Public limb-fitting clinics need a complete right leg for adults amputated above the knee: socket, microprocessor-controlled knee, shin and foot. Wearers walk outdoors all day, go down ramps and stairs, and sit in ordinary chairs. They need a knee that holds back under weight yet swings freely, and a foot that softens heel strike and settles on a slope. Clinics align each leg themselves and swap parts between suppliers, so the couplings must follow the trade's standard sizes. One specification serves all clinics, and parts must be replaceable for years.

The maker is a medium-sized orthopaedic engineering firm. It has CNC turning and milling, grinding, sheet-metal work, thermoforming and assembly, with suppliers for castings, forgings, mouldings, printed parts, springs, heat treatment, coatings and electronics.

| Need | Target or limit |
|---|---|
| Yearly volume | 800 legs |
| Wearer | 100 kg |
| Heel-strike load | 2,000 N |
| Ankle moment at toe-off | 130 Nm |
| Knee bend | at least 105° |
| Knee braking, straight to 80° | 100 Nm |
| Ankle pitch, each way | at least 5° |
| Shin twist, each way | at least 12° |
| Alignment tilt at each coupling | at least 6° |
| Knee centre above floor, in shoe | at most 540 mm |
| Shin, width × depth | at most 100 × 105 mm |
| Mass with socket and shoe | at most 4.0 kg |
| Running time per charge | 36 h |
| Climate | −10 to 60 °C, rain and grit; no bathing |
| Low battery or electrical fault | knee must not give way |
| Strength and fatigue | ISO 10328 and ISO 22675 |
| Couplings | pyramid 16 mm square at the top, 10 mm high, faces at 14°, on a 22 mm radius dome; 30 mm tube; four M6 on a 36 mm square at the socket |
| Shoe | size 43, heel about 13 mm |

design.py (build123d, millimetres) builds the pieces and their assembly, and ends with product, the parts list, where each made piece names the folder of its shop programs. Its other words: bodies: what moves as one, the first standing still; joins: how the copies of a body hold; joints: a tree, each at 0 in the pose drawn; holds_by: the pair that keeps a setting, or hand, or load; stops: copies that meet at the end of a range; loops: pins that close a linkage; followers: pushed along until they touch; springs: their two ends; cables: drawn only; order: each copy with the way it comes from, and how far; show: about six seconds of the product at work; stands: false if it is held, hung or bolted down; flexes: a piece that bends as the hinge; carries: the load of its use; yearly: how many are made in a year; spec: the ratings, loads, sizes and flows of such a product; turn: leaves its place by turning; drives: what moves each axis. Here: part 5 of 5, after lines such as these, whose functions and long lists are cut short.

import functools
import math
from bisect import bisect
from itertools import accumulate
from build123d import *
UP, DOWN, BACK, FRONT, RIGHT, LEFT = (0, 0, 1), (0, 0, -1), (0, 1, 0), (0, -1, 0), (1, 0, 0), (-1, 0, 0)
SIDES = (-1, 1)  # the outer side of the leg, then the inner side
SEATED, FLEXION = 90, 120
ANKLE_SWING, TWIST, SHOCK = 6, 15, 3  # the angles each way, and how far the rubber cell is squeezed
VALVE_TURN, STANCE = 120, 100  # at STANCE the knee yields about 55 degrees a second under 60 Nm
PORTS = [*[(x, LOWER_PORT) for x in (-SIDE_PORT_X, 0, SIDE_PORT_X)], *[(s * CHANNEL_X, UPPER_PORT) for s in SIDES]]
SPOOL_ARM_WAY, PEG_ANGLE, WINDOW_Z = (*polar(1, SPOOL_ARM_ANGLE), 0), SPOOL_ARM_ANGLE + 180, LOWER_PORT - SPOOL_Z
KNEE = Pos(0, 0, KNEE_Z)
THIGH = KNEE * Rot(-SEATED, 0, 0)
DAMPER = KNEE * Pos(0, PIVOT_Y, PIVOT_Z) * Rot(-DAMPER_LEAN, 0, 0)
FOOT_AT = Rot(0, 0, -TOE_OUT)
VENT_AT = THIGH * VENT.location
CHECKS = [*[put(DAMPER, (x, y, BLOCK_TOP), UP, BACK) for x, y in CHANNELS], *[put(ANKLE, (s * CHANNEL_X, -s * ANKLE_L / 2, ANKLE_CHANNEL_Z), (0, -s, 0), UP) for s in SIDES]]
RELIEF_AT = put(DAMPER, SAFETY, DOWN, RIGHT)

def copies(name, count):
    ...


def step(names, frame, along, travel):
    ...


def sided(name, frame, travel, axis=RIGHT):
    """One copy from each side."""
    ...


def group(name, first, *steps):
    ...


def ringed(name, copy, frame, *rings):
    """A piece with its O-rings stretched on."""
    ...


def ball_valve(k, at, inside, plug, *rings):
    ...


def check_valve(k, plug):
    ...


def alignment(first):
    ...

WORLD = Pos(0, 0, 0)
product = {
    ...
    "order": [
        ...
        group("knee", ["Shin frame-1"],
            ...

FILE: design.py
              step(["Hall sensor-1"], KNEE, LEFT, 12),
              step([*copies("Lead seal", 3), *copies("Motor lead seal", 2), "Breather-1"], KNEE, BACK, 10),
              *[step([name], KNEE, FRONT, 20) for name in ("Housing gasket-1", "Battery pad-1", "Battery-1")],
              group("board", ["Control board-1"], step(["Cell socket-1"], KNEE, FRONT, 10)),
              step(copies("Board spacer", 4), KNEE, FRONT, 15), step(["@board"], KNEE, FRONT, 15), step(copies("Board screw", 4), KNEE, FRONT, 15),
              group("damper", ["Damper cylinder-1"],
                    *sided("Pivot bush", DAMPER, 12),
                    ringed("lower gland", "Lower gland-1", DAMPER, "Gland seal-1", "Guide band-1", "Rod seal-1", "Back-up ring-1", "Rod wiper-1"), step(["@lower gland"], DAMPER, UP, 115),
                    step(["Extension spring-1"], DAMPER, UP, 105),
                    ringed("piston", "Piston rod-1", DAMPER, "Piston seal-1", "Glide ring-1"), step(["@piston"], DAMPER, UP, 155),
                    ringed("upper gland", "Upper gland-1", DAMPER, "Gland seal-2", "Back-up ring-2", "Rod seal-2", "Guide band-2"), step(["@upper gland"], DAMPER, UP, 40),
                    step(["Rod wiper-2"], DAMPER, UP, 30), step(["Circlip-1"], DAMPER, UP, 30),
                    group("eye", ["Rod eye-1"], step(["Eye bush-1"], DAMPER, RIGHT, 15)), step(["@eye"], DAMPER, UP, 15),
                    group("valves", ["Valve block-1"],
                          step(copies("Expander plug", 2), DAMPER, LEFT, 6), step(["Oil thermistor-1"], DAMPER, RIGHT, 10), *check_valve(1, "Check plug-1"),
                          *ball_valve(2, CHECKS[1], ["Check spring-2", "Check ball-2"], "Seat plug-1", "Nose seal-1"),
                          *ball_valve(5, RELIEF_AT, ["Relief spring-1", "Check ball-5"], "Relief plug-1", "Relief seal-1"),
                          ringed("reservoir piston", "Reservoir piston-1", DAMPER, "Reservoir seal-1"), step(["@reservoir piston"], DAMPER, UP, 50),
                          step(["Reservoir spring-1"], DAMPER, UP, 42), step(["Reservoir cap-1"], DAMPER, UP, 30), step(copies("Reservoir screw", 2), DAMPER, UP, 10),
                          *[item for k in (1, 2) for item in (group(f"spool {k}", [f"Valve spool-{k}"], step([f"Spool seal-{k}"], DAMPER, UP, 15)), step([f"@spool {k}"], DAMPER, DOWN, 28))],
                          group("motors", ["Motor plate-1"],
                                *[step([f"Valve motor-{k}", f"Valve motor shaft-{k}"], DAMPER, DOWN, 15) for k in (1, 2)], step(copies("Motor screw", 4), DAMPER, UP, 12),
                                *[item for k in (1, 2) for item in (step([f"Spool bearing-{k}", f"Spool bearing washer-{k}"], DAMPER, UP, 10), step([f"Valve dog-{k}"], DAMPER, UP, 10),
                                                                    step([f"Dog screw-{k}"], DAMPER, SPOOL_ARM_WAY, 5))]),
                          step(["@motors"], DAMPER, DOWN, 15), step(copies("Plate screw", 2), DAMPER, DOWN, 45), step(["Motor cover-1"], DAMPER, DOWN, 40),
                          step(copies("Motor cover screw", 2), DAMPER, DOWN, 40), step(copies("Port seal", len(PORTS)), DAMPER, FRONT, 5)),
                    step(["@valves"], DAMPER, BACK, 15), step(copies("Block screw", 4), DAMPER, BACK, 25), step(copies("Bleed screw", 2), DAMPER, RIGHT, 10),
                    group("head", ["Knee head-1"],
                          *[step([f"Knee bearing cup-{k}", f"Knee bearing needles-{k}"], KNEE, (s, 0, 0), 20) for k, s in enumerate(SIDES, 1)],
                          step(["Ring magnet-1"], KNEE, LEFT, 8), *sided("Extension bumper", KNEE, 20), step(["Knee pyramid-1"], THIGH, UP, 15),
                          step(copies("Pyramid screw", 4), THIGH, UP, 25)),
                    step(["@head"], DAMPER, UP, 30), step(["Damper pin-1"], KNEE, LEFT, 50)),
              {"put": ["@damper"], "path": [[0, 0, 18], [0, 80, 0]]}, step(copies("Thrust washer", 2), KNEE, UP, 50),
              step(["Knee axle-1"], KNEE, RIGHT, 75), step(["Axle set screw-1"], KNEE, BACK, 25),
              *sided("Pivot pin", KNEE, 18), step(["Stop pin-1"], KNEE, RIGHT, 75), *sided("Axle cap", KNEE, 10), *sided("Axle cap screw", KNEE, 20),
              group("housing", ["Electronics housing-1"], step(["Battery pad-2"], KNEE, BACK, 15), step(copies("Lead seal", 5)[3:], KNEE, DOWN, 10)),
              step(["@housing"], KNEE, FRONT, 25), step(copies("Housing screw", 4), KNEE, FRONT, 20),
              step(["Collar-1"], KNEE, FRONT, 45), step(["Knee pad-1"], KNEE, FRONT, 30), step(copies("Trim screw", 4), KNEE, BACK, 50),
              group("front cover", ["Front cover-1"], step(copies("Cover insert", 4), KNEE, BACK, 8)), step(["@front cover"], KNEE, FRONT, 45),
              group("rear cover", ["Rear cover-1"], step(["Charging socket-1"], KNEE, BACK, 15), step(["Charging socket nut-1"], KNEE, FRONT, 10)),
              step(["@rear cover"], KNEE, BACK, 55), step(copies("Cover screw", 4), KNEE, BACK, 55)),
        step(["@knee"], WORLD, UP, 20), *alignment(4),
        group("socket", ["Socket-1"], group("air valve", ["Air valve-1"], step(["Air valve seal-1"], VENT_AT, UP, 20)), step(["@air valve"], VENT_AT, DOWN, 25),
              step(["Air valve nut-1"], VENT_AT, UP, 15), step(["Socket plate-1"], THIGH, UP, 300), step(["Socket dish-1"], THIGH, DOWN, 10),
              step(["Socket adapter-1"], THIGH, DOWN, 10), step(copies("Socket screw", 4), THIGH, DOWN, 45)),
        step(["@socket"], THIGH, UP, 25), *alignment(8),
        step(["Shoe-1"], FOOT_AT, (0, -1, -0.5), 250),
    ],
    "show": [
        {"move": {"knee": SEATED, "flexion valve": STANCE}, "seconds": 1.3},
        {"move": {"knee": SEATED - 15, "ankle": -ANKLE_SWING, "torsion.turn": -6, "torsion.slide": -2.5}, "seconds": 0.6},
        {"move": {"knee": SEATED, "ankle": ANKLE_SWING, "torsion.turn": 6, "flexion valve": 0}, "seconds": 0.8},
        {"move": {"knee": SEATED - 62, "torsion.turn": 0, "torsion.slide": 0}, "seconds": 0.6},
        {"move": {"knee": SEATED, "ankle": 0, "extension valve": 50, "flexion valve": STANCE}, "seconds": 0.7},
        {"move": {"knee": SEATED - FLEXION + 5, "extension valve": 0, "flexion valve": STANCE - 15}, "seconds": 1.5},
        {"move": {"knee": 0, "flexion valve": 0}, "seconds": 0.6},
    ],
    "carries": [{"on": ["Knee head-1"], "newtons": 1000}],
    "stands": False,  # it is worn
    "spec": {"grams": 4000, "volts": 3.7, "watts": 0.165, "run_hours": 36, "use": "outdoor", "celsius": [-10, 60],
             # a wearer of 100 kg: twice the weight at heel strike, 100 Nm of braking at the knee, 130 Nm on the ankle at toe-off
             "loads": [{"on": "Knee head-1", "newtons": 2000, "way": DOWN}, {"joint": "knee", "newton_metres": 100}, {"joint": "ankle", "newton_metres": 130},
                       {"in": "Damper cylinder-1", "bar": 160}]},
}
